We rent packing equipment to cement and dry-mortar plants, and they keep asking for a palletizing robot arm with a bag gripper. The units go from site to site, run long shifts in cement dust and get bumped by people who have never used one before. Plan on 300 a year. It has to carry 110 kg at 2.4 m, gripper included. The bags weigh up to 50 kg, are up to 650 x 450 mm, and are 100 to 160 mm thick. I want 400 bags an hour on 1,200 x 1,000 mm pallets, stacked 1.1 m high including the pallet. The conveyor and the pallets can stand anywhere round the arm, so it needs the full circle. Bags must stay within a degree of flat all the way and land within 5 mm of their place. If power or air fails, the bag stays in the gripper and the arm stays up.

For transport it should fold to under 1.9 m high and weigh less than 1,200 kg. On site it's bolted to the slab with M20 anchors inside our own fenced cell. A fitter has to be able to set its zero positions again on site without measuring gear.

Sites give us 400 V three-phase and air at 6 bar. The control cabinet is bought separately, so your job ends at sockets on the robot's base. Our other tools must fit the wrist too, so keep to ISO 9409-1-125-6-M10. We'll build the bag pick-up station to suit your gripper.

The designer's answer:

**What the bags ask of the arm**

400 bags an hour is 9 s a bag. I allow two 90° swings of 1.5 s, four lifts or drops of 0.8 s and 1.2 s for gripping and letting go, 7.4 s in all. The worst load case is 110 kg at full stretch. At 145°/s and 2.4 m the bag also feels 2.53² x 2.4 = 15 m/s² outward, so the gripper must hold more than weight.

**Keeping the bag flat without a motor**

A powered tilt joint at the wrist would hold (110 + 50) kg x 9.81 x 0.22 m = 345 N m all the time, taking the wrist as about 50 kg, and its motor and reducer would hang at the far end. Instead, two levelling rods and a triangle at the elbow keep the flange parallel to the floor. That leaves four driven axes: waist, lower arm, forearm and flange.

The levers are 290 and 300 mm long. They are angled so that neither linkage comes closer than 18° to flat. There the rear rod pulls 345 / (0.29 x sin 18°) = 3.9 kN at rest, and an estimated 8.4 kN in motion. So the triangle is ductile iron, and the wrist housing thickens inward beside its lever.

**Arm lengths and the forearm's drive**

The lower arm is 945 mm and the forearm 1,025 mm. With the angle between them limited to 155° they span 1,923 mm. The shoulder's 260 mm and the wrist's 220 mm offsets make that 2,403 mm.

With the lower arm almost level, the payload, wrist, forearm and triangle (about 216 kg) ask 216 x 9.81 x 0.94 = 2.0 kN m. The arm and rods bring it to about 2.7 kN m. The shoulder drive is rated at 3.25 kN m and peaks at 9.3, so I fit no balancer.

A forearm motor and reducer at the elbow would add about 70 kg, or 0.65 kN m, and use up that margin. So that motor sits at the shoulder, opposite the first, and works the forearm through a 430 mm crank and a straight rod. It needs about 1.7 kN m of the same 3.25.

Both shoulder motors give 30 N m through 128 to 1. At 140°/s the motor turns at 2,990 rpm, just inside its 3,000. Their 50 N m brakes hold 6.4 kN m at the arm, so it stays up without power.

**A waist that turns past the full circle**

At full reach the inertia is about 1,200 kg m². A 90° swing in 1.5 s takes 2.8 rad/s² and 3.4 kN m, against 7.8 peak. Over a 9 s cycle that averages 1.9 kN m (rms), against 2.6 rated. The reduction is 109 to 1, and the reducer's own bearings carry the tilting moment.

The motor stands beside the axis and drives a hollow centre gear, which leaves the middle free for cables. Ten lines lie in a loop in the base and rise through a 60 mm acetal liner. They are free for at least 1.05 m, so ±185° twists them by 176° a metre. A harness wrapped outside the turret would lie open to knocks.

**Flange and wrist lines**

Bag and gripper have about 7 kg m² about the flange. A quarter turn in 0.5 s needs 25 rad/s² x 7 = 175 N m, against 360 rated. The flange turns 720°, too much for a hose wrapped round it. Air and signals therefore pass a rotary union with slip ring and go down through the hollow motor and reducer.

**A grip that needs no air**

Suction cups would lose the bag with the vacuum, so fingers go under it. Each side has six hardened stainless tines at 108 mm pitch, and the pick-up station needs matching gaps. Bag and press bars load each tine with about 91 N at 0.1 m. On a 20 x 6 mm section that is 76 MPa at rest.

At rest each row of fingers needs (250 + 295) N x 0.1 m = 55 N m. A 50 mm cylinder pushing straight on the 38 mm lever gives only 1,178 N x 0.038 = 45 N m, and nothing without air. So the cylinder works a toggle whose knee stands 6° past straight when shut. An estimated 185 N m in the fastest swing puts 185 / 0.038 = 4.9 kN in the links and only presses the piston onto its end cap. Without current the valves shut the fingers.

Two press bars steady the bag from above. They work from 78 to 178 mm over the tines.

**Castings for 300 a year**

At this volume, sand casting with machined seats suits the large hollow links. Most of their drafted faces lean 1.3° to 2°, and the main machined faces get 3 mm of stock.
- Base, gear case and shoulder covers are grey iron.
- Turret, lower arm, crank, drive rod and triangle are ductile iron.
- Forearm, levelling rods and wrist housing are A356 aluminium, to keep the outer arm light. The forearm's windows also let its core out.

The waist motor's seat would lie deep between cheeks 440 mm apart, where a spindle hardly reaches. It therefore goes on a separate gear case under the turret. The cheeks have 316 mm bores, so the shoulder reducers with their 295 mm flanges go in from outside and the covers close over them.

Most of the gripper's plates are milled 6061, its rails are slotted extrusions, and pins and shafts are turned steel.

**Pivots that live in cement dust**

The nine passive pivots run on pairs of taper roller bearings behind lip seals or caps. Ground spacers and shims set the preload. In the three forks a sliding sleeve clamps the bearings, so the fork's width doesn't alter it. Cups sit 0.1% tight in aluminium, which heat loosens only after about 100 K.

**Knocks, stops and zeroing**

The lower arm's 56 mm pin meets a polyurethane buffer 3° past each end of its range. Further buffers stop the crank 3° past the lower end of its range and limit the angle between the arms. At the crank's upper end only the controller does, so a buffer must be added there before release. Each axis is zeroed with 8 mm gauge pins in reamed holes. Without fork pockets a ton of robot gets lifted by whatever slings a site has. So each side of the turret carries one: 390 mm of 180 x 100 x 10 mm hollow section in S355, held to two milled pads by six M12 screws. By estimated weights the folded robot's centre of gravity lies 0.13 m in front of the waist's axis, between the pads at 0.22 m in front and 0.05 m behind.

Each pocket lifts 5.35 kN. A 100 mm tine against its outer wall does so 0.12 m out from the pads, which makes 0.64 kN m. The front pad takes two thirds, 0.43 kN m. Over 95 mm of 10 mm wall that is 270 MPa if the upper half of the tube bore it alone, against 355, and the lower half helps.

The truck comes from behind, where the folded elbow keeps its mast 0.8 m from the waist's axis. Tines of 1.2 m still reach right through. The load then lies 0.93 m out, where a 2.5 t truck with its axle 0.45 m behind the tines lifts about 1.7 t.

**Order of assembly and service**

- Fit out the base from below, then add waist reducer, centre gear, gear case, turret, fork pockets and waist motor.
- Bring the lower arm and crank in between the cheeks from the front, then add reducers, covers and motors from each side.
- Add drive rod, forearm, wrist, upper rod, triangle and rear rod, then the gripper, built on the bench.
- The two shoulder motors come off from outside with four screws each, once the arm is propped, since their brakes hold it. The waist motor goes in before the arm, and whether it comes out past it is to be tested. Reducers take new grease at nipples, with an outlet plug or vent open.

**Check against the brief**

- 110 kg at 2.4 m: reach met at 2,403 mm. Static torques are within rating on estimated weights; the shoulder motors' rms torque over a cycle has still to be worked out. The gripper is estimated at 30 to 40 kg, which leaves room for a 50 kg bag.
- 400 bags an hour: planned at 7.4 s a bag, or 8.7 s with half turns of 2.15 s, to be tested. Much longer swings don't fit, so the base must be set down to avoid them.
- Bag size: met. There is 492 mm between the screw heads on the upright fingers, and the press bars cover 78 to 178 mm.
- 1.1 m stack: met with the pallet centred 1.5 m from the waist. At its far bags the shut tines still clear 1.2 m. Further out the height falls.
- Full circle: met, 370°.
- Flat within a degree: estimated at 0.33° in the worst corner of the range, to be tested. That leaves out the fall from the tines.
- Within 5 mm: to be tested. Play in the waist gears accounts for about 0.4 mm at full reach, and the bag's fall from the tines is the larger risk.
- Power or air loss: toggles and brakes hold fingers and arm by the figures above, but the bag is missed at full speed. Lying along the arm, it pulls outward with 50 x 15 = 750 N. The rows of fingers are open at their ends, and without the press bars there is only friction under its 490 N weight. The racks must get end stops. A stop with a full bag is to be tested.
- Folded height: met, 1.69 m.
- Mass: about 1,090 kg by estimate with the fork pockets, to be weighed.
- Long shifts in cement dust: missed at the gripper's bushes.
- Knocks: open at the shoulder motors, whose bare ends stand 83 mm further out than the fork pockets. They need guards, for which the covers have spare M10 holes.
- M20 anchors: met, eight 24 mm holes.
- Zeroing on site: met, with gauge pins.
- Supply and tool flange: met, with power for the 400 V motors and 6 bar air entering at the base and the ISO pattern on the wrist.

I accept these weak spots, except those that I call missed or open:
- The tines dip and swing outward as they open, so a bag falls about 60 mm onto a clear layer. Close beside a bag already laid they must open above it, and the fall grows by that bag's thickness, to 220 mm at most. Whether it then lands flat and in place is open. If it doesn't, the tines must draw out level from under it.
- A hard stop on the waist is missed. There are only threaded holes for one, so the controller alone keeps an overrun from tearing the 400 V lines and the turret's earth with them. Before release every unit must get a trailing stop that still allows the 370°. At full reach and speed it has to take 0.5 x 1,200 x 2.53² = 3.8 kJ. Within 20 mm at the holes' radius that is 190 kN, and the post's two M16 screws hold about 40 kN by friction. So a damper with a longer stroke, and seats that carry it, have to be worked out.
- The passive pivots have no nipples and must be opened to regrease.
- Dust seals in the gripper are missed. Its bronze bushes have none, so cement dust will wear them, and they must get seals before release. The toggles' links run 0.05 mm beside the levers, which leaves no room. How much wider the toggles become, and what force the seals cost the cylinders, has to be worked out.
- Buffers and stop pin need renewing after a hit at full speed. Whether they stop the arm is open, and their load has to be worked out.
- Gear case and turret are reamed as a pair, so they are replaced together.

design.py (build123d, millimetres) builds the pieces and their assembly, and ends with product, the parts list, where each made piece names the folder of its shop programs. Part 1 of 6:

FILE: design.py
"""Four-axis palletizing robot, 110 kg at 2.4 m, with a pneumatic fork gripper for bags.

Links are drawn lying on their side: X along the link, Y up in the plane of the arm, Z along the pivots toward the near side.
"""
import math
from collections import defaultdict
from contextlib import contextmanager
from functools import cache, wraps
from itertools import groupby
from types import SimpleNamespace as Sizes

from build123d import *


UP, DOWN, EAST, WEST, NORTH, SOUTH = (0, 0, 1), (0, 0, -1), (1, 0, 0), (-1, 0, 0), (0, 1, 0), (0, -1, 0)


def polar(r, angle, about=(0, 0)):
    return (about[0] + r * math.cos(math.radians(angle)), about[1] + r * math.sin(math.radians(angle)))


def circle_of(angles, d, z, about=(0, 0), start=0):
    """Points on a bolt circle: so many evenly spaced, or at the given angles."""
    angles = [360 * k / angles for k in range(angles)] if isinstance(angles, int) else angles
    return [(*polar(d / 2, start + a, about), z) for a in angles]


def angle_to(start, end):
    return math.degrees(math.atan2(end[1] - start[1], end[0] - start[0]))


def third_corner(start, first, end, second, side):
    """The corner of a triangle that lies so far from start and from end, to the left (1) or right of the line between them."""
    base = math.dist(start, end)
    return polar(first, angle_to(start, end) + side * math.degrees(math.acos((first ** 2 + base ** 2 - second ** 2) / (2 * first * base))), start)


def radial(r, angle, z):
    """A place on a round face, and the way out of it."""
    return (*polar(r, angle), z), (*polar(1, angle), 0)


# ---- Skeleton and pose
SHOULDER = (-260, 720)
LOWER_ARM, FOREARM, CRANK = 945, 1025, 430
LOWER_ANGLE, FORE_ANGLE, GRIPPER_ANGLE = 49, 25.5, -30
REAR_LEVER, FRONT_LEVER = polar(290, 31), polar(300, 141)
WRIST_OFFSET, FLANGE_DROP = 220, 256
ELBOW = polar(LOWER_ARM, LOWER_ANGLE, SHOULDER)
WRIST = polar(-FOREARM, FORE_ANGLE, ELBOW)
CRANK_PIN = polar(CRANK, FORE_ANGLE, SHOULDER)
LUG = (SHOULDER[0] + REAR_LEVER[0], SHOULDER[1] + REAR_LEVER[1])
WRIST_PIN = (WRIST[0] + FRONT_LEVER[0], WRIST[1] + FRONT_LEVER[1])

# ---- Shop sizes
STOCK, DRAFT, LEAD_IN = 3, 2, 0.5  # machining stock and draft of castings, chamfer of seats
PLAY, TIGHT, SEAT = 0.05, 0.06, 0.02  # off a pilot, on a press fit, on a bearing seat (m5 and N7)
SNUG, LOOSE = 0.03, 0.2  # off a pilot that centres a gear (h6 in H7), and off one that lets its piece line itself up
DOWEL_PLACE = 0.04  # the zone that a dowel's seat lies in
NIP, FLOAT = 0.1, 1  # by which a clamped ring stands proud; the end room of what floats
THINNING = 0.05  # off each tooth, in modules: a mesh has 0.1 module of backlash
CORD, CORD_ROOM, CORD_GROOVE = 2, 1.6, 2.5  # O-rings, squeezed 20%
PITCH = {3: 0.5, 4: 0.7, 5: 0.8, 6: 1, 8: 1.25, 10: 1.5, 12: 1.75, 16: 2}
CLEAR = {3: 3.4, 4: 4.5, 5: 5.5, 6: 6.6, 8: 9, 10: 11, 12: 13.5, 16: 17.5}
COUNTERBORE = {3: 6.5, 4: 8, 5: 10, 6: 11, 8: 15, 10: 18, 12: 20, 16: 26}
HEAD = {3: (5.5, 2.5), 4: (7, 3), 5: (8.5, 4), 6: (10, 5), 8: (13, 6), 10: (16, 8), 12: (18, 10), 16: (24, 14)}  # ISO 4762: across, key
SUNK_HEAD = 22.4  # ISO 10642 M10
WASHERS = {6: (6.4, 12, 1.6), 8: (8.4, 16, 1.6), 10: (10.5, 20, 2), 12: (13, 24, 2.5)}  # ISO 7089, hardened to 300 HV
LARGE_WASHER = (6.4, 18, 1.6)  # ISO 7093 M6
GAUGE_PIN = 8  # each axis is zeroed with a gauge pin in a pair of reamed holes

# ---- Servo motors; z = 0 is the mounting face. Standard faces: 174 square, pilot 114.3, PCD 200; 130 square, pilot 110, PCD 145
# bearings and seals are (bore, outside, width), stator and rotor (outside, bore, from, to), wave washers (outside, bore, fitted height)
MAIN = Sizes(name="Main", side=174, corner=50, pilot=114.3, circle=200, screw=12, flange=24, body=212, shield=230, tie=6, tie_circle=170,
             stator=(150, 92, 44, 150), rotor=(90, 45, 52, 142), front=(40, 80, 18), rear=(25, 52, 15), seal=(40, 62, 7), brake=(126, 42),
             shaft=35, nose=58, key=(10, 8, 32), brake_key=(8, 7, 20), sleeve=52, lead=6, bore=0, stub=12, encoder="Encoder",
             wave=(51.6, 43.5, 2.4), seams=(180, 196), shrink=0.2)
SMALL = Sizes(name="Wrist", side=130, corner=39, pilot=110, circle=145, screw=8, flange=20, body=180, shield=195, tie=5, tie_circle=125,
              stator=(108, 66, 40, 123), rotor=(64, 40, 44, 119), front=(35, 62, 14), rear=(25, 47, 12), seal=(35, 52, 7), brake=(90, 37),
              shaft=30, nose=36, key=(6, 6, 16), brake_key=(6, 6, 16), sleeve=42, lead=4, bore=18, stub=22, encoder="Hollow encoder",
              wave=(46.6, 39.2, 2.2), seams=(), shrink=0.15)  # both stators stay tight up to 135 C
PILOT_DEEP, SHAFT_STEP, TIE_START, LEAD_ANGLES, END_SCREW = 4, 8, 67.5, (270, 258), 10
PILOT_SEAT, PINION_SCREW, MOTOR_TAPS, SEAL_SHOULDER = PILOT_DEEP + CORD_ROOM, (0, SMALL.sleeve / 2, -19), 21.5, 3
ENCODER = Sizes(d=50, high=18, ears=58)
ENCODER_CAP = Sizes(side=82, corner=22, high=28, room=66, circle=78, pocket=14, pocket_circle=84, ears=((TIE_START, 10), (TIE_START - 45, 19)))
BEARING_CLAMP, REAR_SETBACK, WAVE_SHEET, SHIM, STATOR_PIN, SEAM = 3, 3, 0.6, 0.5, (6, 16), (2, 1)  # a seam: wide, deep
TERMINAL_COVER = Sizes(wide=60, long=84, high=24, z=134, room=40, room_at=(0, 16, 0), hand_hole=(16, 162),
                       screws=[(x, y) for x in (-24, 24) for y in (-36, 36)])
SOCKET_BOX = Sizes(wide=62, deep=36, high=30, out=6, sockets=(-15, 15), screws=[(-22, -5.5), (22, -5.5)])

# ---- Two-stage cycloidal reducers; z = 0 is the carrier's mounting face and z runs away from the motor
WAIST_RV = Sizes(name="Waist", carrier=340, front=44, disc=19, back=110, gears=(112, 128), length=130, bore=120, mouth=(120, 20),
                 pins=40, pin_circle=330, pin=12, throw=3, hole=60, post=52, journal=40, bearing=(310, 16), module=2, sun=55, spur=50,
                 case=372, tail=360, ends=(3, 130), flange=(440, 62, 98), case_screws=(16, 404, 16),
                 carrier_screws=([78 - 20 * k for k in range(16)], 290, 16), tapped=29)
SHOULDER_RV = Sizes(name="Shoulder", carrier=226, front=40, disc=17, back=105, gears=(107, 121), length=123, bore=40, mouth=(58, 32),
                    pins=40, pin_circle=220, pin=10, throw=2, hole=46, post=40, journal=30, bearing=(200, 12), module=1.5, sun=20, spur=64,
                    case=250, tail=238, ends=(3, 123), flange=(295, 37, 77), case_screws=(16, 275, 12),
                    carrier_screws=([a for a in range(0, 360, 15) if a % 90 != 45], 200, 12), tapped=21)
CARRIER_DOWEL = Sizes(angle=-30, d=8, long=20, land=2, narrow=6)  # in the wrist's carrier; it and the grease way opposite each take the place of a screw
# size 42N: pilots 136 and 118, flange 159 with sixteen M6, 65.5 long
WRIST_RV = Sizes(name="Wrist", carrier=118, front=24, disc=9, back=53, gears=(55, 64), length=65.5, bore=31, mouth=(45, 20),
                 pins=30, pin_circle=118, pin=6, throw=1.3, hole=24, post=20, journal=14, bearing=(104, 7), module=1, sun=27, spur=36,
                 case=136, tail=134, ends=(8, 53.5), flange=(159, 16, 29), case_screws=(16, 148, 6),
                 carrier_screws=([a for a in range(0, 360, 30) if (a - CARRIER_DOWEL.angle) % 180], 86, 8), tapped=15)
CASE_PILOT, CARRIER_PILOT = 12, 2

# ---- Base and waist
BASE_TOP, BASE_FOOT, BASE_WALL = 192, (720, 600, 34), 20
BASE_CONE, BASE_FLOOR = (285, 250), (136, 154)
ANCHORS = [(x * a, y * b) for x in (-1, 1) for y in (-1, 1) for a, b in ((320, 200), (260, 260))]  # for M20
BASE_DOWELS = [(-325, 0), (125, 276), (125, -276)]
PANEL = Sizes(x=350, z=102, wide=250, high=124, window=(200, 84), sheet=6)
PANEL_SCREWS = [(u, v) for u in (-113, 113) for v in (-48, 0, 48)]
PANEL_SOCKETS, PANEL_AIR, BATTERY_AT, BATTERY_SCREWS = [(-38, -22), (-38, 22)], (40, 20), (82, 0), (-40, 40)
BASE_SOCKET = Sizes(flange=(113, 43, 4), long=93, high=29, back=30, hole=(82, 35), screws=[(u, v) for u in (-51.5, 51.5) for v in (-16, 16)])  # size 16 B
EARTH_AT, LUG_BARREL = (36, -22), (10, 14)  # the barrel: beside the stud, high
WAIST_FACE = BASE_TOP + WAIST_RV.flange[2]
GEAR_CASE_TOP, GEAR_CASE_R = 360, 185
WAIST_PINION, WAIST_WHEEL, WHEEL_Z = 32, 96, (302, 324)
WAIST_MOTOR, WAIST_TWIST = polar(WAIST_RV.module * (WAIST_PINION + WAIST_WHEEL) / 2, 252), -8
WAIST_SEAT = Plane((*WAIST_MOTOR, 0), polar(1, WAIST_TWIST), UP)
GEAR_BEARING, GEAR_BEARING_Z, TUBE_SEAL, TUBE_SEAL_Z = (100, 125, 13), (145, 330), (80, 100, 10), 349
TUBE_BORE, TUBE_Z = 70, (122, 138, 142, 359)
# of the carrier's sixteen screws, those under the motor hold the gear case, and the others the turret with it
SUNK_WAIST_SCREWS = [-a for a in WAIST_RV.carrier_screws[0] if not -60 < -a < 190]
WAIST_SCREWS = [-a for a in WAIST_RV.carrier_screws[0] if -a not in SUNK_WAIST_SCREWS]
WAIST_SPOT, WAIST_SUNK = (COUNTERBORE[16], 2), 24  # spot faces on the turret, counterbores in the gear case
CARRIER_CORD = [(0, 0, 118), (*WAIST_MOTOR, 36)]  # the O-ring on the carrier runs round wheel and pinion, and leaves all sixteen screws outside
WAIST_DOWELS, GREASE_WAYS = [polar(168, a) for a in (12, 172)], [polar(82, a) for a in (20, 160)]
GREASE_OUTLET = Sizes(x=39, face=287, z=162, wide=90, top=180, plug=10)  # between two of the case's screws, in a pad on the base's far side
# two holes in that pad for a waist stop's post, and a ring of holes under the turret for its dogs; they don't carry a hit at full speed without a damper
WAIST_STOP = Sizes(r=256, post=(-28, 28), holes=24)
WAIST_ZERO = (245, 0)

# ---- Waist harness
# Ten lines of torsion cable lie free for 1.05 m or more between two clamps: in a loop on the base's floor, and up the lined tube. At 185 degrees
# they twist under 180 degrees a metre, and the loop gives what the outer ones lack in length. Lanes are (x, y, d): power, or air, and then signals.
LANES = {"waist": [(6, -6, 12), (6, 6, 8)], "shoulder": [(-6, -18, 12), (6, -18, 8)], "crank": [(-6, 18, 12), (6, 18, 8)],
         "flange": [(-18, -6, 10), (-6, -6, 8)], "tool": [(-18, 6, 8), (-6, 6, 8)]}
WAIST_LOOP = [(110, -110), (-200, -110), (-200, 185), (0, 185), (0, 0)]
BASE_BRACKET = Sizes(wide=76, foot=34, high=122, sheet=3, eye=86, hole=58, screws=[(22, -24), (22, 24)])
CLAMP_PLATE = Sizes(r=35, screws=[(-16, 80), (16, 80)])
LINER = Sizes(bore=60, mouth=65, flare=12, collar=74, z=(112, 344, 352))
BASE_COVER = Sizes(d=510, sheet=2, z=12, circle=480, lugs=5, lug=(44, 26, 26))

# ---- Turret
CHEEK_IN, CHEEK_OUT, COVER_SEAT, CHEEK_BORE = 220, 242, 245, 316
NEAR_RING, FAR_RING, FOOT_R, TURRET_FLOOR = 200, 214, 270, 386
CHEEK_FOOT = [(-408, 520, -30), (-262, 330, 8), (110, 330, 8), (110, 366, 8), (70, 545, -60)]  # outlines are circles (x, y, r) under a belt
NEAR_CHEEK = [*CHEEK_FOOT, (310, 680, -300), (*LUG, 58), (-115, 1017, -100), (*SHOULDER, NEAR_RING)]
FAR_CHEEK = [(-398, 504, -30), *CHEEK_FOOT[1:4], (90, 570, -100), (*SHOULDER, FAR_RING)]
FRONT_WALL = [(-264, 318, 6), (-150, 318, 6), (-150, 350, 6), (-252, 350, 20), (-326, 505, 6), (-353, 505, 6)]
FORK_PADS, FORK_PAD_FACE = [(-222, 348), (54, 348)], 272
ZERO_R, ZERO_ANGLE = 236, 113  # a gauge pin finds the lower arm there when it stands upright
CRANK_ZERO = polar(210, -18)  # in the same pose a second pin through the far cheek finds the crank when it lies level
TOOLING_BOSS = polar(ZERO_R, ZERO_ANGLE, SHOULDER)  # reamed for that pin and a hold-down screw
SIDE_PAD, PAD_PITCH = (-27, 695), 25
# a length of hollow section on each side takes a truck's tine; its screws are reached through slots in the outer wall
FORK_POCKET = Sizes(at=((FORK_PADS[0][0] + FORK_PADS[1][0]) / 2, FORK_PADS[0][1]), pads=[end * (FORK_PADS[1][0] - FORK_PADS[0][0]) / 2 for end in (-1, 1)],
                    wide=180, high=100, corner=15, wall=10, long=390, slot=26)
FORK_SCREWS = [(x + k * PAD_PITCH, 0, FORK_POCKET.wall) for x in FORK_POCKET.pads for k in (-1, 0, 1)]
CHEEK_WINDOW = (-148, 468)
CABLE_ENTRY = Sizes(wide=58, high=76, thick=15, ways=(9, -9), screws=(-31, 31))  # on the inside of each window
FOOT_BOSS = (-40, 356)
COVER_D, COVER_FACE, MOTOR_FACE, CARRIER_FACE = 390, 265, 275, 237
COVER_SCREWS, COVER_CIRCLE = [side + a for side in (90, 270) for a in range(-75, 76, 25)], 352
COVER_TAPS = [-8, 0, 8, 172, 180, 188, 82, 262]
COVER_OUTLET = Sizes(at=(COVER_D / 2, 52.5, 255), d=12, way=8, step=72)  # r, angle, height: the old grease leaves between two screws, by a plug in the rim
BUFFER = Sizes(long=48, wide=44, thick=12)
# the lower arm's pin meets a buffer on the far cheek 3 degrees past each end of its range
STOP = Sizes(r=220, z=-194, blocks=[(230, 1), (78, -1)])
STOP_PIN = Sizes(at=polar(STOP.r, 42.5), d=56, long=52, spigot=50, deep=60, boss=42)
# the seats of three more buffers: the crank meets the turret's at -23 degrees and one on the lower arm at 21 degrees between the arms, and the drive rod meets the other there at 164
CRANK_STOP = Sizes(at=(55, 493), facing=76.5, z=-87)
FOLD_STOP, OPEN_STOP = Sizes(at=(303, -45), facing=253, z=-87), Sizes(at=(534, -50.5), facing=263.5, z=0)

# ---- Lower arm: rows are x from the shoulder, rear edge, front edge, half width
ARM_FACE, ARM_SEAT, ARM_WALL, ARM_EDGE = 157, 160, 14, 20
ARM_ROWS = [(x, rear, front, ARM_FACE) for x, rear, front in (
    (-70, -22, 170), (20, -22, 185), (110, -22, 194), (200, -22, 197), (290, -25, 196), (380, -32, 191), (470, -41, 181), (560, -51, 166),
    (650, -60, 147), (745, -66, 125), (845, -69, 102), (945, -71, 80))]
ROOT_GAP, ROOT_CLEAR, ROOT_DISC, ROOT_RING = (-132, 90), 163, 158, 185
HUB_POCKET, HUB_FLOOR, HUB_BACK = 244, 102, 90
ROOT_BEARING, ROOT_BEARING_Z, RING_FACE = (300, 340, 20), -160, -162
SHROUD_HIGH, SHROUD_CIRCLE = 48, 355
ELBOW_BOSS, ELBOW_GAP, PRONG_INSIDE = 83, 90, 116
ARM_PADS = [(522, 187, z) for z in (-92, 92)]
CROTCH = [(500, 260, 30), (690, 45, 60), (620, -120, 30), (1100, -120, 30), (1100, 260, 30)]
CROTCH_ROUND = 25  # where the front and rear walls run into the prongs
ROOT_ROUND = 20  # where they run into the reducer's hub

# ---- Harness brackets and clamps
# both brackets aim at the shoulder's axis, so that the span between them bends and hardly changes its length
HARNESS = Sizes(wide=50, foot=30, high=115, sheet=2, eye=90, hole=36, screws=[(18, -14), (18, 14)], on_turret=(-189, 447), tilt=50, on_arm=(110, 20))
LANE, SLEEVE = 6, 30  # half the pitch of the four arm cables; the sleeve round them
SLACK = Sizes(x=205, y=62, wide=122, pitch=140)  # an S in the lower arm, which pays out as the elbow opens
FORE_CLAMP = Sizes(bore=SLEEVE, nut=-30)
FORE_CLAMPS = [Sizes(at=(-135, -14), angle=-90, seat=-76, screw=55), Sizes(at=(-530, 64), angle=10, seat=-63, screw=40)]
SADDLE = Sizes(at=(-981, 64), angle=6, long=16, high=16, screws=(-28, 28))  # it holds them side by side before the wrist's hub

# ---- Crank, mostly
CRANK_BEAM = [(0, -52, 84), (CRANK, 0, 64)]
CRANK_Z, CRANK_DISC = (-112, -62), 157
CRANK_NIPPLES, ARM_NIPPLES = [(x, -52, -HUB_BACK + 2) for x in (-30, 30)], [(-100, -30), (-30, -100)]

# ---- Forearm: rows are x from the elbow, underside, top, half width
FORE_WALL, FORE_EDGE = 10, 16
FORE_ROWS = [(-1025, -52, 50, 74), (-930, -40, 70, 58), (-830, -20, 94, 55), (-730, -2, 117, 56), (-630, 15, 140, 58), (-530, 31, 162, 60),
             (-430, 42, 181, 63), (-330, 35, 196, 66), (-230, 0, 204, 70), (-130, -44, 203, 73), (-20, -66, 194, 74), (90, -48, 174, 73),
             (200, -14, 138, 70), (315, -18, 96, 66), (430, -48, 50, 62)]
FORE_WINDOWS = [[(-772, 45, 29), (-671, 63, 29)], [(-490, 96, 28), (-406, 112, 28)],
                [(96, 132, 18), (112, 88, 18), (162, 72, 16), (166, 108, 16)], [(226, 86, 16), (242, 42, 22), (312, 26, 14), (312, 56, 14)]]
TAIL_SLOT, TAIL_BOSS, WRIST_HUB, ELBOW_HUB = (285, 38), 56, 57, 74
TAIL_WALLS = (110, 215)  # from here to there the side walls thicken inward, until they meet the slot
WINDOW_WALLS = [(-820, 36), (-640, 36), (-380, 46), (-250, 66)]  # x, half width of the room: they thicken round the long windows too
FORE_PADS = [(-110, 210), (280, 118)]

# ---- Pivots: pairs of taper roller bearings back to back
TAPER_40 = Sizes(name="Pivot", bore=40, outside=68, width=19, cone=19, cup=14.5, neck=50, spacer=(46, 55), shoulder=61, edge=1, rollers=22, roller=6.6,
                 angle=13.856, lean=12.358, apex=-114.304, slant=126.157, shim=50)  # 32008
TAPER_50 = Sizes(name="Elbow", bore=50, outside=90, width=21.75, cone=20, cup=17, neck=60, spacer=(57, 72), shoulder=80, edge=1.5, rollers=20, roller=9.4,
                 angle=15.996, lean=14.12, apex=-127.99, slant=143.474, shim=62)  # 30210
SEAL_WIDE, SEAL_ROOM, CAGE_ROOM, EYE_HALF = 8, 9, 4, 33
IN_ALUMINIUM, IN_IRON = 0.001, 0.0006  # a cup's interference, as a part of its diameter; in aluminium it lasts to 120 C
PIVOT_SHIM, SHAFT_LEAD = 1, 6  # the shims as drawn; the taper by which a fork's shaft picks up shims and spacer
PIN = Sizes(name="Rod pin", flange=96, thick=12, gap=9, spigot=16, fit=-PLAY, screws=8, circle=78, screw=6, long=16, head=7, recess=100, sunk=8)
HEAVY_PIN = Sizes(name="Crank pin", flange=104, thick=16, spigot=40, fit=SEAT, screws=8, circle=80, screw=10, long=30, head=6.5, recess=108, sunk=PIN.sunk)
RETAINER, ROD_CAP, CRANK_CAP_CIRCLE = (50, 8), (85, 2), 80
ELBOW_FORK = Sizes(name="Elbow", bearing=TAPER_50, half=85, near=ARM_SEAT, far=ARM_SEAT, flange=146, thick=16, screws=8, circle=116, screw=10, start=22.5,
                   tip=32, draw=(16, 80))
WRIST_FORK = Sizes(name="Wrist", bearing=TAPER_40, half=106, near=134, far=134, flange=116, thick=10, screws=4, circle=99, screw=6, start=45,
                   tip=22, draw=(12, 35))
TAIL_FORK = Sizes(name="Tail", bearing=TAPER_40, half=EYE_HALF, near=68, far=68, flange=96, thick=12, screws=4, circle=78, screw=6, start=45,
                  tip=32, draw=(12, 35))
REAR_ROD_Z, UPPER_ROD_Z = 318, 180
PIN_SEAT = EYE_HALF + PIN.gap + PIN.thick  # from the middle of an eye to the face that its pin is screwed to
LEVEL_ROD = Sizes(eye=46, neck=32, waist=13, taper=250, half=12, tight=IN_ALUMINIUM)
DRIVE_ROD = Sizes(eye=56, neck=40, waist=17, taper=260, half=20, tight=IN_IRON)
ROD_TOOLING_HOLES = [(x, 0, DRIVE_ROD.half) for x in (80, LOWER_ARM - 80)]  # for hold-down screws

# ---- Elbow triangle: corners are x, y, radius
TRIANGLE_BACK, TRIANGLE_FACE, TRIANGLE_HUB, TRIANGLE_BOSS, FRONT_SEAT = 215, 256, 58, 67, 246
TRIANGLE_WEB = [(-225, 222, 5), (-225, 126, 5), (-140, 112, 150), (-48, -15, 5), (25, -8, 5), (165, 80, 80), (245, 90, 5), (245, 206, 5), (150, 176, 200),
                (-135, 183, 150)]
TRIANGLE_WINDOWS = [[(-158, 162, 10), (-156, 136, 10), (-48, 40, 8), (-14, 62, 8), (-14, 160, 14)],
                    [(10, 156, 12), (10, 64, 10), (52, 42, 8), (160, 106, 12), (160, 148, 12)]]
ELBOW_PLATE = Sizes(d=112, thick=7, circle=94)
PLUG = Sizes(d=16, pitch=1.5, long=12, collar=21, room=5)  # DIN 908; the retainer behind it is dished to leave it room

# ---- Wrist, from its pivot
WRIST_IN, WRIST_OUT, WRIST_FLOOR = 110, 131, (-157, -135)
# depths under the motor's face: of the housing's seat, the reducer's carrier, the room for its case's screws, and the rim
WRIST_PLATE = Sizes(r=85, seat=10, carrier=25, room=32, thick=40)
WRIST_MOTOR_FACE = WRIST_FLOOR[0] + WRIST_PLATE.seat
WRIST_LOW = [(-276, -142, 10), (-112, -112, 40), (0, 0, 60)]
WRIST_NEAR = [*WRIST_LOW, (-22, 178, -118), (*FRONT_LEVER, 60), (-364, 60, -100), (-266, -100, 20)]
LEVER_BACK = 97  # the near side thickens inward to here, since the upper rod pulls beside it; its outline clears the forearm's hub and the box
WRIST_BACKING = [(-254, -88, 12), (-116, -84, 26), (-72, -20, 10), (-72, 50, 10), (-22, 178, -122), (*FRONT_LEVER, 56), (-364, 60, -104)]
WRIST_FAR = [*WRIST_LOW, (-182, -58, -30), (-276, -100, 10)]
WRIST_WINDOWS = [[(-225, 28, 18), (-225, -78, 20), (-126, -78, 20), (-76, -8, 20), (-76, 28, 14)],
                 [(-224, 122, 22), (-224, 70, 18), (-148, 70, 18), (-180, 140, 20)]]
WRIST_DIMPLE = [(-72, -28, 12), (-104, -76, 12), (-38, -78, 8)]
WRIST_BOSSES, BOX_SCREWS, BOSS_FACE = [(-246, 111), (-185, 46), (-78, 47), (-108, -88)], [(-245, 45), (-245, -22), (-261, -90)], 135
BOSS_TAPS = 16
WRIST_EARS = [(x, y) for x in (-48, 48) for y in (-86, 86)]
EAR_HIGH, EAR_SUNK, EAR_DOWEL = 34, (22, 11), (10.5, 14, 12)  # two opposite ears have a hollow dowel round their screw
BOX = Sizes(front=-377, back=-300, tab=-234, top=92, bottom=-108, near=BOSS_FACE + 2, far=-13, sheet=2, bend=2, gap=0.5, corner=16, lip=20,
            seam=0.2, lid_gap=2)
BOX_SOCKETS, LID_SCREWS, LID_GLANDS = [(y, 95) for y in (55, 12, -31, -74)], (20, 104), [(-50, 88), (-10, 88)]
BOX_EDGE_SCREWS = [(x, BOX.top - 7) for x in (-361, -342, -292, -273)]
CLINCH_HOLE = 5.4
BOARD = Sizes(long=100, wide=70, thick=1.6, posts=[(x, y) for x in (-44, 44) for y in (-29, 29)], lift=10,
              headers={"J1": (-20, 26), "J2": (-20, 0), "J3": (24, -26)})
TOOL_FLANGE = Sizes(d=160, circle=125, pilot=80, recess=8, skirt=40, dowel=-46)  # ISO 9409-1-125-6-M10: 160 h8 outside, 80 H7 inside
# air and signals pass a rotary union on the motor, and go on untwisted in a tube that turns with the gripper
WRIST_TUBE, WRIST_TUBE_SEAL = Sizes(d=16, wall=1, low=9.5, high=344, slot=(6, 6, 16)), (16, 24, 7)
UNION = Sizes(d=40, high=56, flange=66, thick=5, circle=56, spigot=28, rotor=24, port=22, lead=24)

# ---- Gripper; z = 0 is the tool flange, x runs along the finger racks and y along the rails
TOP_PLATE, RISER_HIGH, RISER_SCREWS = (250, 220, 12), 35, (-95, -70, -45, 45, 70, 95)
RAIL = Sizes(wide=30, high=60, long=780, x=110)  # 30 x 60 profile, slot 8
RAIL_SLOT = [(4.1, 0), (4.1, 2.2), (8.25, 2.2), (8.25, 4.8), (4, 9)]
RAIL_TOP = -TOP_PLATE[2] - RISER_HIGH
RAIL_UNDER = RAIL_TOP - RAIL.high
RACK_AXIS, LEVER_LONG, LEVER_THICK = (-255, -150), 38, 20
# Each cylinder pushes a bell crank, whose leg and a pair of links are a toggle on the rack's lever. Shut, the knee stands 6 degrees past straight
# and the piston lies against its end cap, so that no load on the fingers opens them, with or without air
TOGGLE = Sizes(pivot=(-292, -90), arm=38, angle=48, leg=25, link=32, over=6, shaft=20, eye=11, thick=10, grip=0.03)
CLEVIS = polar(TOGGLE.arm, TOGGLE.angle, TOGGLE.pivot)
LEVER_PIN = third_corner(RACK_AXIS, LEVER_LONG, TOGGLE.pivot, math.hypot(*polar(TOGGLE.link, TOGGLE.over, (TOGGLE.leg, 0))), 1)
KNEE = third_corner(TOGGLE.pivot, TOGGLE.leg, LEVER_PIN, TOGGLE.link, -1)
CYLINDER = Sizes(bore=50, stroke=50, reach=120, tilt=4, pin=12, cheek=36)  # drawn with its rod out
TRUNNION = polar(-CYLINDER.reach, CYLINDER.tilt, CLEVIS)
GRIP_PLATE, TRUNNION_SCREWS, BRACKET_SCREWS, BLOCK_SCREWS = 12, (-375, -350), (-25, 25), (-44, 44)
TRUNNION_END, PLATE_EDGE, ELBOW_HIGH = CYLINDER.cheek + GRIP_PLATE + 1, -336, 36
BLOCK_THICK, BUSH, BRACKET_BUSH, TRUNNION_BUSH, PIN_BUSH = 25, (35, 39, 26, 47, 2), (40, 44, 14, 52, 2), (12, 14, 12, 20, 1), (12 + PLAY, 14, LEVER_THICK)
SWING_X, SWING_THICK, SHAFT_END, END_WASHER = 172, 20, 30, (44, 3)
BAR, BAR_LONG, BAR_Y, BAR_Z = 20, 580, -298, (-251, -347)
FINGERS = [108 * (k - 2.5) for k in range(6)]
POST_Z, TINE_SCREW = (-404, -241), -324
TINE = Sizes(wide=20, thick=6, top=-309, heel=-412, long=165, bend=18, angle=86)
PRESS = Sizes(y=-155, body=(84, 42, -170, -35), stroke=100, raised=40, foot=-280, bar=(400, 40, 15), guides=29,
              screws=[(x, z) for x in (-20, 20) for z in (-62, -88)], ports=(-158, -45))  # its bar works from 78 to 178 above the tines
VALVE_Y, JUNCTION_Y, REGULATOR_Y, SIDE_SCREWS, EXHAUST = -118, -18, 175, (-38, 38), (0, -40, 36)
VALVE_OUTLETS, VALVE_ROWS, REED_SWITCHES = (-22, -8, 8, 22), (16, 30), (-40, -94)
HOSE_TIE, RAIL_SCREW = Sizes(at=(97, -124, 32), pitch=8, bite=0.4, band=(4.8, 1.3)), -255


# ======== Features ========
CUTS = []  # every machined feature, as the CAM reads it


def piece(build):
    """Builds a piece once, and keeps its machined features with it."""
    @cache
    @wraps(build)
    def built():
        first = len(CUTS)
        part = build()
        part.cuts = CUTS[first:]
        return part
    return built


def belt(wheels, z=0, grow=0):
    """The face inside a belt laid anticlockwise round circles (x, y, r); a negative radius is a hollow."""
    wheels = [(x, y, r + grow) for x, y, r in wheels]
    if len(wheels) == 1:
        return Face(Wire.make_circle(wheels[0][2], Plane((*wheels[0][:2], z))))
    pairs = list(zip(wheels, wheels[1:] + wheels[:1]))
    normals = [math.degrees(math.atan2(b[1] - a[1], b[0] - a[0]) - math.acos((a[2] - b[2]) / math.dist(a[:2], b[:2]))) for a, b in pairs]
    edges = []
    for (a, b), come, go in zip(pairs, normals[-1:] + normals, normals):
        turn = (go - come) % 360 if a[2] > 0 else -((come - go) % 360)
        edges.append(Edge.make_three_point_arc(*[(*polar(a[2], come + turn * t, a), z) for t in (0, 0.5, 1)]))
        edges.append(Edge.make_line((*polar(a[2], go, a), z), (*polar(b[2], go, b), z)))
    return Face(Wire(edges))


def rounded(corners):
    """The circles that round the corners (x, y, radius) of an anticlockwise polygon."""
    wheels = []
    for before, (x, y, r), after in zip(corners[-1:] + corners, corners, corners[1:] + corners[:1]):
        back, on = (Vector(p[0] - x, p[1] - y).normalized() for p in (before, after))
        centre = Vector(x, y) + (back + on).normalized() * (r / math.sin(math.radians(back.get_angle(on)) / 2))
        wheels.append((centre.X, centre.Y, math.copysign(r, on.cross(back).Z)))
    return wheels


def oblong(wide, high, r, about=(0, 0)):
    return [(about[0] + x * (wide / 2 - r), about[1] + y * (high / 2 - r), r) for x, y in ((1, 1), (-1, 1), (-1, -1), (1, -1))]


def octagon(side, corner):
    a, b = side / 2, side / 2 - corner
    return [(a, b), (b, a), (-b, a), (-a, b), (-a, -b), (-b, -a), (b, -a), (a, -b)]


def polygon(points, z=0):
    return Face(Wire.make_polygon([(x, y, z) for x, y in points]))


def pad(wheels, z0, z1, draft=0, edge=0, on=Plane.XY, mode=Mode.ADD):
    """Extrudes a belt outline from z0 to z1, leaning in by the draft, with its far edge rounded."""
    if draft:
        far = belt(wheels, z1, -abs(z1 - z0) * math.tan(math.radians(draft)))
        solid = Solid.make_loft([belt(wheels, z0).outer_wire(), far.outer_wire()], ruled=True)
    else:
        solid = Solid.extrude(belt(wheels, z0), (0, 0, z1 - z0))
    if edge:
        solid = solid.fillet(edge, [e for e in solid.edges() if abs(e.center().Z - z1) < 0.001])
    add(on * solid, mode=mode)


def plate(wheels, z0, z1):
    """A body whose outline is milled."""
    pad(wheels, z0, z1)
    CUTS.append(Sizes(kind="outline", way=None, wheels=wheels))


def plinth(wheels, z0, z1):
    """What is left standing on a plate whose top is milled down round it."""
    pad(wheels, z0, z1)
    CUTS.append(Sizes(kind="plinth", way=UP, wheels=wheels, deep=z1 - z0))


def boss(about, r, z0, z1, edge=3, draft=DRAFT, on=Plane.XY, mode=Mode.ADD):
    pad([(*about, r)], z0, z1, draft, edge, on, mode)


def blend(about, r, z, size, wheels, inset):
    """A cast fillet round the foot of a boss on the face at z, which ends so far inside that face's outline; a negative size hangs below the face."""
    wide = abs(size)
    section = polygon([(r - 2, z), (r + wide, z), (r + wide, z + size), (r - 2, z + size)]).cut(belt([(r + wide, z + size, wide)]))
    ring = Pos(*about) * Solid.revolve(Plane.XZ * section.face(), 360, Axis.Z)
    add(ring & Solid.make_loft([belt(wheels, z + k * size, -inset - k * wide * math.tan(math.radians(DRAFT))).outer_wire() for k in (0, 1)], ruled=True))


def block(x0, x1, y0, y1, z0, z1, mode=Mode.ADD):
    extrude(polygon([(x0, y0), (x1, y0), (x1, y1), (x0, y1)], z0), z1 - z0, UP, mode=mode)


def spun(outline, points=((0, 0, 0),), way=UP, mode=Mode.ADD):
    """Revolves an outline (r, height) about the way, at each of the points."""
    solid = Solid.revolve(Plane.XZ * polygon(outline), 360, Axis.Z)
    add([Plane(at, z_dir=way) * solid for at in points], mode=mode)


def rod(d, z0, z1, points=((0, 0, 0),), way=UP, bore=0, mode=Mode.ADD):
    spun([(bore / 2, z0), (d / 2, z0), (d / 2, z1), (bore / 2, z1)], points, way, mode)


def drill(points, way, d, deep, sunk=(0, 0), countersink=0):
    """Through holes; the way points out of the work. sunk is a counterbore: across, deep."""
    mouth = [(d / 2, -sunk[1]), (sunk[0] / 2, -sunk[1]), (sunk[0] / 2, 0)] if sunk[1] else [(d / 2, 0)]
    if countersink:
        mouth = [(d / 2, (d - countersink) / 2), (countersink / 2, 0)]
    spun([(0, -deep), (d / 2, -deep), *mouth, (0, 0)], points, way, Mode.SUBTRACT)
    CUTS.append(Sizes(kind="drill", points=points, way=way, d=d, deep=deep, sunk=sunk, countersink=countersink))


def screw_holes(points, way, size, deep, sunk=0):
    drill(points, way, CLEAR[size], deep, (COUNTERBORE.get(size), sunk))


def tap(points, way, size, deep, through=False, fine=0, drilled=0):
    """Tapped holes; a blind one is drilled three pitches deeper at least."""
    pitch = fine or PITCH[size]
    core, drilled = round(size - pitch, 1), max(drilled, deep + 3 * pitch)
    end = [(0, -deep)] if through else [(0, -drilled - 0.3 * core), (core / 2, -drilled), (core / 2, -deep)]
    spun([*end, (size / 2, -deep), (size / 2, 0), (0, 0)], points, way, Mode.SUBTRACT)
    CUTS.append(Sizes(kind="tap", points=points, way=way, d=size, pitch=pitch, core=core, deep=deep, drilled=drilled, through=through))


def ream(points, way, d, deep, blind=False):
    """H7 holes; a blind one is 2 deeper, and ends in the drill's point."""
    end = [(0, -deep - 2 - 0.3 * d), (d / 2, -deep - 2)] if blind else [(0, -deep), (d / 2, -deep)]
    spun([*end, (d / 2, 0), (0, 0)], points, way, Mode.SUBTRACT)
    CUTS.append(Sizes(kind="ream", points=points, way=way, d=d, deep=deep, blind=blind))


def bore(points, way, d, deep, cored=0, fit=True):
    """A round seat from the face at the points; a fit is H7 and has a lead-in. cored is the hole that is there before."""
    mouth = [(d / 2, -LEAD_IN), (d / 2 + LEAD_IN, 0)] if fit else [(d / 2, 0)]
    spun([(0, -deep), (d / 2, -deep), *mouth, (0, 0)], points, way, Mode.SUBTRACT)
    CUTS.append(Sizes(kind="bore", points=points, way=way, d=d, deep=deep, cored=cored, fit=fit))


def spot_face(points, way, d, cored=0, stock=STOCK, spigot=0):
    """Takes the stock off a round face, and leaves a spigot standing if there is one."""
    rod(d, 0, stock, points, way, spigot, Mode.SUBTRACT)
    CUTS.append(Sizes(kind="face", points=points, way=way, d=d, stock=stock, cored=cored, spigot=spigot))


def stepped(steps, inside=False, ends=(True, True)):
    """The outline (r, z) of steps (d, from, to), with a lead-in on each outer corner."""
    lead, points = -LEAD_IN if inside else LEAD_IN, []
    for k, (d, z0, z1) in enumerate(steps):
        low = (d - steps[k - 1][0]) / lead > 2 if k else ends[0]
        high = (d - steps[k + 1][0]) / lead > 2 if k + 1 < len(steps) else ends[1]
        points += [(d / 2 - lead, z0), (d / 2, z0 + LEAD_IN)] if low else [(d / 2, z0)]
        points += [(d / 2, z1 - LEAD_IN), (d / 2 - lead, z1)] if high else [(d / 2, z1)]
    return points


def turned(outside, inside=()):
    """A turned body: steps (d, from, to) outside, and those of its bore."""
    z0, z1 = outside[0][1], outside[-1][2]
    spun([(0, z0), *stepped(outside), (0, z1)])
    hollow = stepped(inside, True, (inside[0][1] == z0, inside[-1][2] == z1)) if inside else []
    if inside:
        spun([(0, inside[0][1]), *hollow, (0, inside[-1][2])], mode=Mode.SUBTRACT)
    CUTS.append(Sizes(kind="turn", way=None, outside=outside, inside=inside))


def groove(bore_d, d, z, wide):
    """A groove in a turned bore, from z up."""
    rod(d, z, z + wide, mode=Mode.SUBTRACT)
    CUTS.append(Sizes(kind="groove", way=None, bore=bore_d, d=d, z=z, wide=wide))


def cord_groove(wheels, z):
    """A milled groove for an O-ring, along a belt outline in a face that looks down."""
    outer, inner = (belt(wheels, z, side * CORD_GROOVE / 2).outer_wire() for side in (1, -1))
    extrude(Face(outer, [inner]), CORD_ROOM, UP, mode=Mode.SUBTRACT)
    CUTS.append(Sizes(kind="cord", way=DOWN, wheels=wheels, z=z, d=CORD_GROOVE, deep=CORD_ROOM))


def key_seat(d, z, key, step=0):
    """A DIN 6885 seat on the +X side of a shaft, about z; its end may run into a step of that diameter."""
    wide, high, long = key
    top, floor = max(d, step) / 2, d / 2 - 0.6 * high
    pad([(0, z + end * (long - wide) / 2, wide / 2) for end in (-1, 1)], floor, d, on=Plane.YZ, mode=Mode.SUBTRACT)
    CUTS.append(Sizes(kind="key", way=EAST, points=[(top, 0, z)], d=wide, long=long, deep=top - floor))


def keyway(d, z0, z1, key):
    """A keyway on the +X side of a bore."""
    top = d / 2 + 0.4 * key[1] + 0.2
    block(0, top, -key[0] / 2, key[0] / 2, z0, z1, Mode.SUBTRACT)
    CUTS.append(Sizes(kind="broach", way=None, wide=key[0], top=top, z0=z0, z1=z1))


def gear_outline(module, teeth, z):
    """20 degree involute teeth, one of them on +X."""
    pitch = module * teeth / 2
    base, root, tip = pitch * math.cos(math.radians(20)), pitch - 1.25 * module, pitch + module

    def half(r):
        roll = math.acos(min(base / r, 1))
        return math.degrees((math.pi / 2 - THINNING) / teeth + math.tan(math.radians(20)) - math.radians(20) - math.tan(roll) + roll)

    def point(r, k, side):
        return (*polar(r, 360 * k / teeth + side * half(r)), z)

    start, edges = max(base, root), []
    for k in range(teeth):
        for side in (-1, 1):
            edges.append(Edge.make_three_point_arc(*[point(r, k, side) for r in (start, (start + tip) / 2, tip)]))
            if start > root:
                edges.append(Edge.make_line(point(root, k, side), point(start, k, side)))
        edges += [Edge.make_line(point(tip, k, -1), point(tip, k, 1)), Edge.make_line(point(root, k, 1), point(root, k + 1, -1))]
    return Face(Wire(edges))


def hob(module, teeth, z0, z1):
    gaps = Face(Wire.make_circle(module * (teeth / 2 + 2), Plane.XY.offset(z0)), [gear_outline(module, teeth, z0).outer_wire()])
    extrude(gaps, z1 - z0, UP, mode=Mode.SUBTRACT)
    CUTS.append(Sizes(kind="hob", way=None, module=module, teeth=teeth, z0=z0, z1=z1))


def bearing_core(about, half, bearing):
    """The cored hole of a hub; a long one is chambered between the cups' shoulders."""
    cored(about, bearing.shoulder - 2 * STOCK)
    chamber = half - SEAL_ROOM - bearing.width - 3 * CAGE_ROOM
    if chamber > 0:
        rod(bearing.shoulder + STOCK, -chamber, chamber, [(*about, 0)], mode=Mode.SUBTRACT)


def cup_seat(bearing, tight=IN_ALUMINIUM):
    return round(bearing.outside * (1 - tight), 2)


def bearing_seats(about, middle, half, bearing, boss_d, tight=IN_ALUMINIUM):
    """Both faces of a hub, a seat in each for a taper roller bearing and its seal, and the bore of the shoulder behind it."""
    hole, seat = bearing.shoulder - 2 * STOCK, SEAL_ROOM + bearing.width
    for side, way in ((1, UP), (-1, DOWN)):
        mouth = [(*about, middle + side * half)]
        spot_face(mouth, way, boss_d + 4, hole)
        bore(mouth, way, cup_seat(bearing, tight), seat, hole)
        bore([(*about, middle + side * (half - seat))], way, bearing.shoulder, min(half - seat, 3 * CAGE_ROOM) + 0.5, hole, fit=False)


def pin_seat(about, z, deep, pin=PIN):
    """The recess, pilot bore and tapped holes that take a flanged pin."""
    bore([(*about, z + pin.sunk)], UP, pin.recess, pin.sunk, TAPER_40.neck - 8, fit=False)
    bore([(*about, z)], UP, TAPER_40.neck, deep, TAPER_40.neck - 8)
    tap(circle_of(pin.screws, pin.circle, z, about), UP, pin.screw, math.ceil(pin.long - pin.thick + pin.head) + 3)


def fork_seats(fork, about, gap, boss_d):
    """The outer faces and bores of a fork's two prongs, and the tapped holes of the near one."""
    for z, way in ((fork.near, UP), (-fork.far, DOWN)):
        spot_face([(*about, z)], way, boss_d + 4, fork.bearing.neck - 8)
        bore([(*about, z)], way, fork.bearing.neck, abs(z) - gap + 0.5, fork.bearing.neck - 8)
    tap(circle_of(fork.screws, fork.circle, fork.near, about, fork.start), UP, fork.screw, 2 * fork.screw + 2)


def cored(about, d):
    rod(d, -400, 400, [(*about, 0)], mode=Mode.SUBTRACT)


# ======== Castings: each as it is poured, then as it is machined ========
COVER_LUGS = circle_of(BASE_COVER.lugs, BASE_COVER.circle, BASE_COVER.z, start=180)
BRACKET_SEAT = Plane((*WAIST_LOOP[0], BASE_FLOOR[0]), WEST, DOWN)


@cache
def base_casting():
    long, wide, thick = BASE_FOOT
    with BuildPart() as base:
        pad(oblong(long, wide, 60), 4, thick, DRAFT, 6)
        pad(oblong(long - 16, wide - 16, 52), 4, -STOCK, DRAFT)
        block(-205, 205, -wide, wide, -STOCK, 4, Mode.SUBTRACT)
        block(-long, long, -145, 145, -STOCK, 4, Mode.SUBTRACT)
        spun([(0, thick - 1), (BASE_CONE[0], thick - 1), (BASE_CONE[0] - 8, thick + 10), (BASE_CONE[1], BASE_TOP - 14), (BASE_CONE[1] - 10, BASE_TOP - 4),
              (226, BASE_TOP - 3), (225, BASE_TOP + STOCK), (0, BASE_TOP + STOCK)])
        pad(oblong(170, PANEL.wide + 20, 10, (PANEL.x - 85, 0)), thick - 8, 172, edge=6)
        pad(oblong(GREASE_OUTLET.wide, 60, 10, (GREASE_OUTLET.x, GREASE_OUTLET.face - 27)), thick - 8, GREASE_OUTLET.top, 1.5, 3)
        boss(WAIST_ZERO, 14, BASE_TOP - 30, BASE_TOP)
        spun([(0, -STOCK), (BASE_CONE[0] - BASE_WALL, -STOCK), (BASE_CONE[1] - BASE_WALL + 8, BASE_FLOOR[0] - 14), (BASE_CONE[1] - 28, BASE_FLOOR[0]),
              (74, BASE_FLOOR[0]), (66, TUBE_Z[0]), (0, TUBE_Z[0])], mode=Mode.SUBTRACT)
        spun([(0, 161), (76, 161), (80, BASE_FLOOR[1]), (179, BASE_FLOOR[1]), (182.5, 158), (183.5, 200), (0, 200)], mode=Mode.SUBTRACT)
        pad(oblong(*PANEL.window, 12, (0, PANEL.z)), 200, PANEL.x + 1, on=Plane.YZ, mode=Mode.SUBTRACT)
        cored((0, 0), TUBE_SEAL[0] - 8)
        deep, across, high = BASE_COVER.lug
        for at in COVER_LUGS:
            pad(oblong(deep, across, 10, ((deep - across) / 2, 0)), 0, high, DRAFT, 4, Plane(at, (*at[:2], 0), UP))
    return base.part


@piece
def make_base():
    count, circle, size = WAIST_RV.case_screws
    with BuildPart() as base:
        add(base_casting())
        spot_face([(x * 275, y * 215, 0) for x in (-1, 1) for y in (-1, 1)], DOWN, 214)
        spot_face([(0, 0, BASE_TOP)], UP, 456, 364)
        bore([(0, 0, BASE_TOP)], UP, WAIST_RV.case, CASE_PILOT + 2, 364)
        spot_face([(0, 0, GEAR_BEARING_Z[0] + GEAR_BEARING[2])], UP, 164, 72)
        bore([(0, 0, GEAR_BEARING_Z[0] + GEAR_BEARING[2])], UP, GEAR_BEARING[1] - SEAT, GEAR_BEARING[2], 72)
        bore([(0, 0, GEAR_BEARING_Z[0])], UP, 116, GEAR_BEARING_Z[0] - TUBE_Z[1], 72, fit=False)
        bore([(0, 0, TUBE_Z[1])], UP, TUBE_SEAL[0], TUBE_Z[1] - TUBE_Z[0] + 1, 72)
        tap(circle_of(count, circle, BASE_TOP), UP, size, 27)
        drill([(*at, BASE_FOOT[2]) for at in ANCHORS], UP, 24, BASE_FOOT[2] + STOCK)
        drill([(*at, BASE_FOOT[2]) for at in BASE_DOWELS], UP, 8, BASE_FOOT[2] + STOCK)
        tap([(PANEL.x, u, PANEL.z + v) for u, v in PANEL_SCREWS], EAST, 6, 12)
        out = GREASE_OUTLET
        drill([(out.x, out.face, out.z)], NORTH, PLUG.d - PLUG.pitch, out.face - 172)
        tap([(out.x, out.face, out.z)], NORTH, PLUG.d, out.plug + 4, through=True, fine=PLUG.pitch)
        tap([(out.x + x, WAIST_STOP.r, out.top) for x in WAIST_STOP.post], UP, 16, 27)
        ream([(*WAIST_ZERO, BASE_TOP)], UP, GAUGE_PIN, 16, blind=True)
        tap(COVER_LUGS, DOWN, 6, 12)
        tap([tuple(BRACKET_SEAT.from_local_coords(at)) for at in BASE_BRACKET.screws], DOWN, 6, 9)
    return base.part


@cache
def gear_case_casting():
    # a piece of its own under the turret, since no spindle reaches the motor's seat between the cheeks
    low, high = WAIST_FACE - CARRIER_PILOT - STOCK, GEAR_CASE_TOP + STOCK
    with BuildPart() as case:
        boss((0, 0), GEAR_CASE_R, low, high, 0, 1.5)
        pad(oblong(MAIN.side + 2, MAIN.side + 2, 20), low, high, 1.5, on=WAIST_SEAT)
        boss((0, 0), 104, low, GEAR_BEARING_Z[1] - STOCK, 0, mode=Mode.SUBTRACT)
        boss(WAIST_MOTOR, 39, WHEEL_Z[0] - 4, high, 0, mode=Mode.SUBTRACT)
        boss(WAIST_MOTOR, RETAINER[0] / 2 + 4, low, high, 0, mode=Mode.SUBTRACT)  # narrower under the pinion, so the O-ring has a wide land
        boss((0, 0), 44, low, high, 0, 1.5, mode=Mode.SUBTRACT)
    return case.part


@piece
def make_gear_case():
    top, low, seat = GEAR_CASE_TOP, WAIST_FACE - CARRIER_PILOT, GEAR_BEARING_Z[1]
    with BuildPart() as case:
        add(gear_case_casting())
        spot_face([(0, 0, low)], DOWN, 484, 170)
        bore([(0, 0, low)], DOWN, WAIST_RV.carrier, CARRIER_PILOT, 204)
        cord_groove(CARRIER_CORD, WAIST_FACE)
        bore([(0, 0, seat - STOCK)], DOWN, 132, STOCK, 84, fit=False)
        bore([(0, 0, seat)], DOWN, GEAR_BEARING[1] + SEAT, GEAR_BEARING[2] + 2 * FLOAT, 84)  # the upper bearing floats
        spot_face([(0, 0, top)], UP, 484, 80)
        bore([(0, 0, top)], UP, TUBE_SEAL[1], top - TUBE_SEAL_Z, 82)
        bore([(*WAIST_MOTOR, top)], UP, MAIN.pilot, PILOT_SEAT, 70)
        screw_holes(circle_of(WAIST_SCREWS, WAIST_RV.carrier_screws[1], top), UP, 16, top - low)
        screw_holes(circle_of(SUNK_WAIST_SCREWS, WAIST_RV.carrier_screws[1], top), UP, 16, top - low, WAIST_SUNK)
        tap(circle_of(4, MAIN.circle, top, WAIST_MOTOR, 45 + WAIST_TWIST), UP, MAIN.screw, MOTOR_TAPS)
        tap([(*at, top) for at in GREASE_WAYS], UP, 8, top - seat + STOCK, through=True)
        tap([(*at, top) for at in CLAMP_PLATE.screws], UP, 6, 15)
        ream([(*at, top) for at in WAIST_DOWELS], UP, 12, 22, blind=True)
    return case.part

@cache
def turret_casting():
    level = Plane((0, 0, 0), EAST, NORTH)  # the floor's plane as the turret lies on its side
    with BuildPart() as turret:
        for side, outline in ((1, NEAR_CHEEK), (-1, FAR_CHEEK)):
            pad(outline, side * CHEEK_IN, side * CHEEK_OUT, DRAFT, 5)
            boss(SHOULDER, COVER_D / 2 - 1, side * (CHEEK_OUT - 1), side * (COVER_SEAT + STOCK), 0)
            loft([polygon([(-262, 328), (110, 328), (110, 364), (30, 452), (-200, 478), (-322, 460)], side * (CHEEK_OUT - 1)),
                  polygon([(-250, 331), (98, 331), (98, 352), (20, 385), (-190, 400), (-266, 372)], side * (CHEEK_OUT + 16))], ruled=True)
            root = [(-118, CHEEK_IN - 2), (110, CHEEK_IN - 2), (90, CHEEK_OUT + 6), (-90, CHEEK_OUT + 6)]  # it joins cheek and foot
            extrude(Plane.XZ * polygon([(x, side * z) for x, z in root], -318), 12, NORTH)
            for at in FORK_PADS:
                pad(oblong(98, 46, 6, at), side * (CHEEK_IN + 4), side * (FORK_PAD_FACE + STOCK), DRAFT)
        pad(oblong(44, 92, 6, SIDE_PAD), CHEEK_OUT - 1, CHEEK_OUT + 12, 8, 2)
        pad(oblong(30, 20, 6, FOOT_BOSS), CHEEK_OUT, CHEEK_OUT + 23, 8, 2)
        boss(LUG, 62, CHEEK_IN - 6, REAR_ROD_Z - PIN_SEAT + PIN.sunk, 6)
        blend(LUG, 60, CHEEK_OUT, 18, NEAR_CHEEK, 6)
        # dished foot, dome over the gear case, front wall and ribs
        spun([(0, WAIST_FACE), (FOOT_R - 4, WAIST_FACE), (FOOT_R, WAIST_FACE + 4), (FOOT_R - 3, 350), (FOOT_R - 7, 354), (FOOT_R - 18, 354),
              (FOOT_R - 26, 320), (220, 320), (214, TURRET_FLOOR - 8), (206, TURRET_FLOOR), (0, TURRET_FLOOR)], way=NORTH)
        extrude(polygon([(222, 320), (300, 320), (300, 360), (218, 360)]), 300, both=True, mode=Mode.SUBTRACT)
        pad(oblong(236, 206, 40, (WAIST_MOTOR[0], WAIST_MOTOR[1] - 9)), 300, TURRET_FLOOR, on=level)
        pad(rounded(FRONT_WALL), -CHEEK_IN - 2, CHEEK_IN + 2)
        for x, side in ((-190, 1), (-190, -1), (-70, -1)):
            extrude(Plane.ZY.offset(-x) * polygon([(side * 224, 335), (side * 224, 520), (side * 216, 520), (side * 160, 380), (side * 160, 335)]),
                    10, both=True)
        rod(2 * GEAR_CASE_R + 12, WAIST_FACE - 1, GEAR_CASE_TOP - STOCK, way=NORTH, mode=Mode.SUBTRACT)
        pad(oblong(MAIN.side + 12, MAIN.side + 12, 20), WAIST_FACE - 1, TURRET_FLOOR + 1, on=Plane(level.location * WAIST_SEAT.location), mode=Mode.SUBTRACT)
        rod(200, WAIST_FACE, TURRET_FLOOR + 1, way=NORTH, mode=Mode.SUBTRACT)
        # a post for the crank's buffer, and a sloping seat for the harness bracket
        left, right = (polar(BUFFER.long / 2 + 1, CRANK_STOP.facing + turn, CRANK_STOP.at) for turn in (90, -90))
        extrude(polygon([left, (left[0], TURRET_FLOOR - 15), (right[0], TURRET_FLOOR - 15), right], CRANK_STOP.z), BUFFER.wide / 2, both=True)
        left, right = (polar(along, 180 - HARNESS.tilt, HARNESS.on_turret) for along in (HARNESS.foot + 4, -4))
        extrude(polygon([left, (left[0], TURRET_FLOOR - 15), (right[0], TURRET_FLOOR - 15), right]), HARNESS.wide / 2, both=True)
        # a lug and two stop blocks on the far ring, pads with a rib between them on the near one
        pad(rounded([(*polar(r, a, SHOULDER), 8) for r, a in ((195, 132), (195, 96), (260, 103), (260, 123))]), -CHEEK_IN, -CHEEK_OUT + 2, DRAFT, 3)
        for angle, wide, high, z0, z1 in ((142, 56, 216, CHEEK_IN, CHEEK_OUT - 2), (108, 30, 220, CHEEK_IN, CHEEK_OUT - 2),
                                          (226, 30, 210, CHEEK_IN, CHEEK_OUT - 2)):
            pad(oblong(30, wide, 4, (high - 15, 0)), z0, z1, DRAFT, 2, Plane((*SHOULDER, 0), polar(1, angle), UP))
        pad(rounded([(*polar(r, a, SHOULDER), 3) for r, a in ((186, 138), (186, 86), (204, 84), (214, 106), (214, 136))]), CHEEK_IN, CHEEK_OUT - 8, DRAFT, 2)
        for angle, side in STOP.blocks:
            pad(oblong(BUFFER.long, 60, 3, (STOP.r, 30 * side)), -CHEEK_OUT + 4, STOP.z + BUFFER.wide / 2, on=Plane((*SHOULDER, 0), polar(1, angle), UP))
        boss(TOOLING_BOSS, 16, 3 - CHEEK_OUT, -FORK_PAD_FACE)
        cored(SHOULDER, CHEEK_BORE - 8)
        cored(LUG, TAPER_40.neck - 8)
        pad(oblong(58, 44, 10, CHEEK_WINDOW), -300, 300, mode=Mode.SUBTRACT)
    return turret.part


DISH_DRAINS = [(x, 320, z) for x, z, _ in circle_of((-125, -45, -12, 12, 45), 464, 0)]
FRONT_DRAINS = [(-228, 356, z) for z in (-80, -30, 30, 80)]

TURRET_BRACKET = Plane((*HARNESS.on_turret, 0), polar(1, 180 - HARNESS.tilt), polar(1, 90 - HARNESS.tilt))


@piece
def make_turret():
    with BuildPart() as turret:
        add(turret_casting())
        for side, way in ((1, UP), (-1, DOWN)):
            spot_face([(*SHOULDER, side * COVER_SEAT)], way, COVER_D + 4, CHEEK_BORE - 8)
            bore([(*SHOULDER, side * COVER_SEAT)], way, CHEEK_BORE, COVER_SEAT - CHEEK_IN + 1, CHEEK_BORE - 8)
            tap(circle_of(COVER_SCREWS, COVER_CIRCLE, side * COVER_SEAT, SHOULDER), way, 12, COVER_SEAT - CHEEK_IN, through=True)
            spot_face([(x, y, side * FORK_PAD_FACE) for x, y in FORK_PADS], way, 110)
            tap([(x + k * PAD_PITCH, y, side * FORK_PAD_FACE) for x, y in FORK_PADS for k in (-1, 0, 1)], way, 12, 20)
            tap([(CHEEK_WINDOW[0], CHEEK_WINDOW[1] + y, -side * CHEEK_IN) for y in CABLE_ENTRY.screws], way, 5, 12)
        pin_seat(LUG, REAR_ROD_Z - PIN_SEAT, PIN.spigot + 2)
        tap([(SIDE_PAD[0], SIDE_PAD[1] + k * PAD_PITCH, CHEEK_OUT + 12) for k in (-1, 0, 1)], UP, 10, CHEEK_OUT + 12 - CHEEK_IN, through=True)
        spot_face([(0, GEAR_CASE_TOP, 0)], SOUTH, 2 * GEAR_CASE_R + 2, 196)
        drill([(x, TURRET_FLOOR, -y) for x, y, _ in circle_of(WAIST_SCREWS, WAIST_RV.carrier_screws[1], 0)], NORTH, CLEAR[16], TURRET_FLOOR - GEAR_CASE_TOP,
              WAIST_SPOT)
        ream([(x, TURRET_FLOOR, -y) for x, y in WAIST_DOWELS], NORTH, 12, TURRET_FLOOR - GEAR_CASE_TOP)
        for drains in (DISH_DRAINS, FRONT_DRAINS):
            drill(drains, NORTH, 8, drains[0][1] - WAIST_FACE)
        tap([tuple(TURRET_BRACKET.from_local_coords(at)) for at in HARNESS.screws], tuple(TURRET_BRACKET.z_dir), 6, 13)
        tap([(x, WAIST_FACE, z) for x, z, _ in circle_of(WAIST_STOP.holes, 2 * WAIST_STOP.r, 0, start=180 / WAIST_STOP.holes)], SOUTH, 12, 18)
        ream([(WAIST_ZERO[0], 320, 0)], NORTH, GAUGE_PIN, 320 - WAIST_FACE)
        ream([(*TOOLING_BOSS, -FORK_PAD_FACE)], DOWN, GAUGE_PIN, FORK_PAD_FACE - CHEEK_IN)
        ream([(SHOULDER[0] + CRANK_ZERO[0], SHOULDER[1] + CRANK_ZERO[1], -CHEEK_OUT)], DOWN, GAUGE_PIN, CHEEK_OUT - CHEEK_IN)
    return turret.part


@cache
def shoulder_cover_casting():
    rim = COVER_SEAT - STOCK
    with BuildPart() as cover:
        boss((0, 0), COVER_D / 2, rim, COVER_FACE, 4)
        spun([(0, COVER_FACE - 1), (130, COVER_FACE - 1), (120, MOTOR_FACE + STOCK), (0, MOTOR_FACE + STOCK)])
        boss((0, 0), CHEEK_BORE / 2 + STOCK, rim, CARRIER_FACE - CARRIER_PILOT - STOCK, 0)
        for middle, span in ((0, 23), (180, 23), (82, 8), (262, 8)):  # raised pads for accessories
            pad(rounded([(*polar(r, middle + a * span / 2), 3) for r, a in ((189, -1), (189, 1), (164, 1), (164, -1))]), COVER_FACE - 1, COVER_FACE + 2, 10)
        boss((0, 0), 36, MOTOR_FACE + STOCK, rim, 0, 3, mode=Mode.SUBTRACT)
        boss((0, 0), 35, rim - 17, rim, 0, 3, mode=Mode.SUBTRACT)
    return cover.part
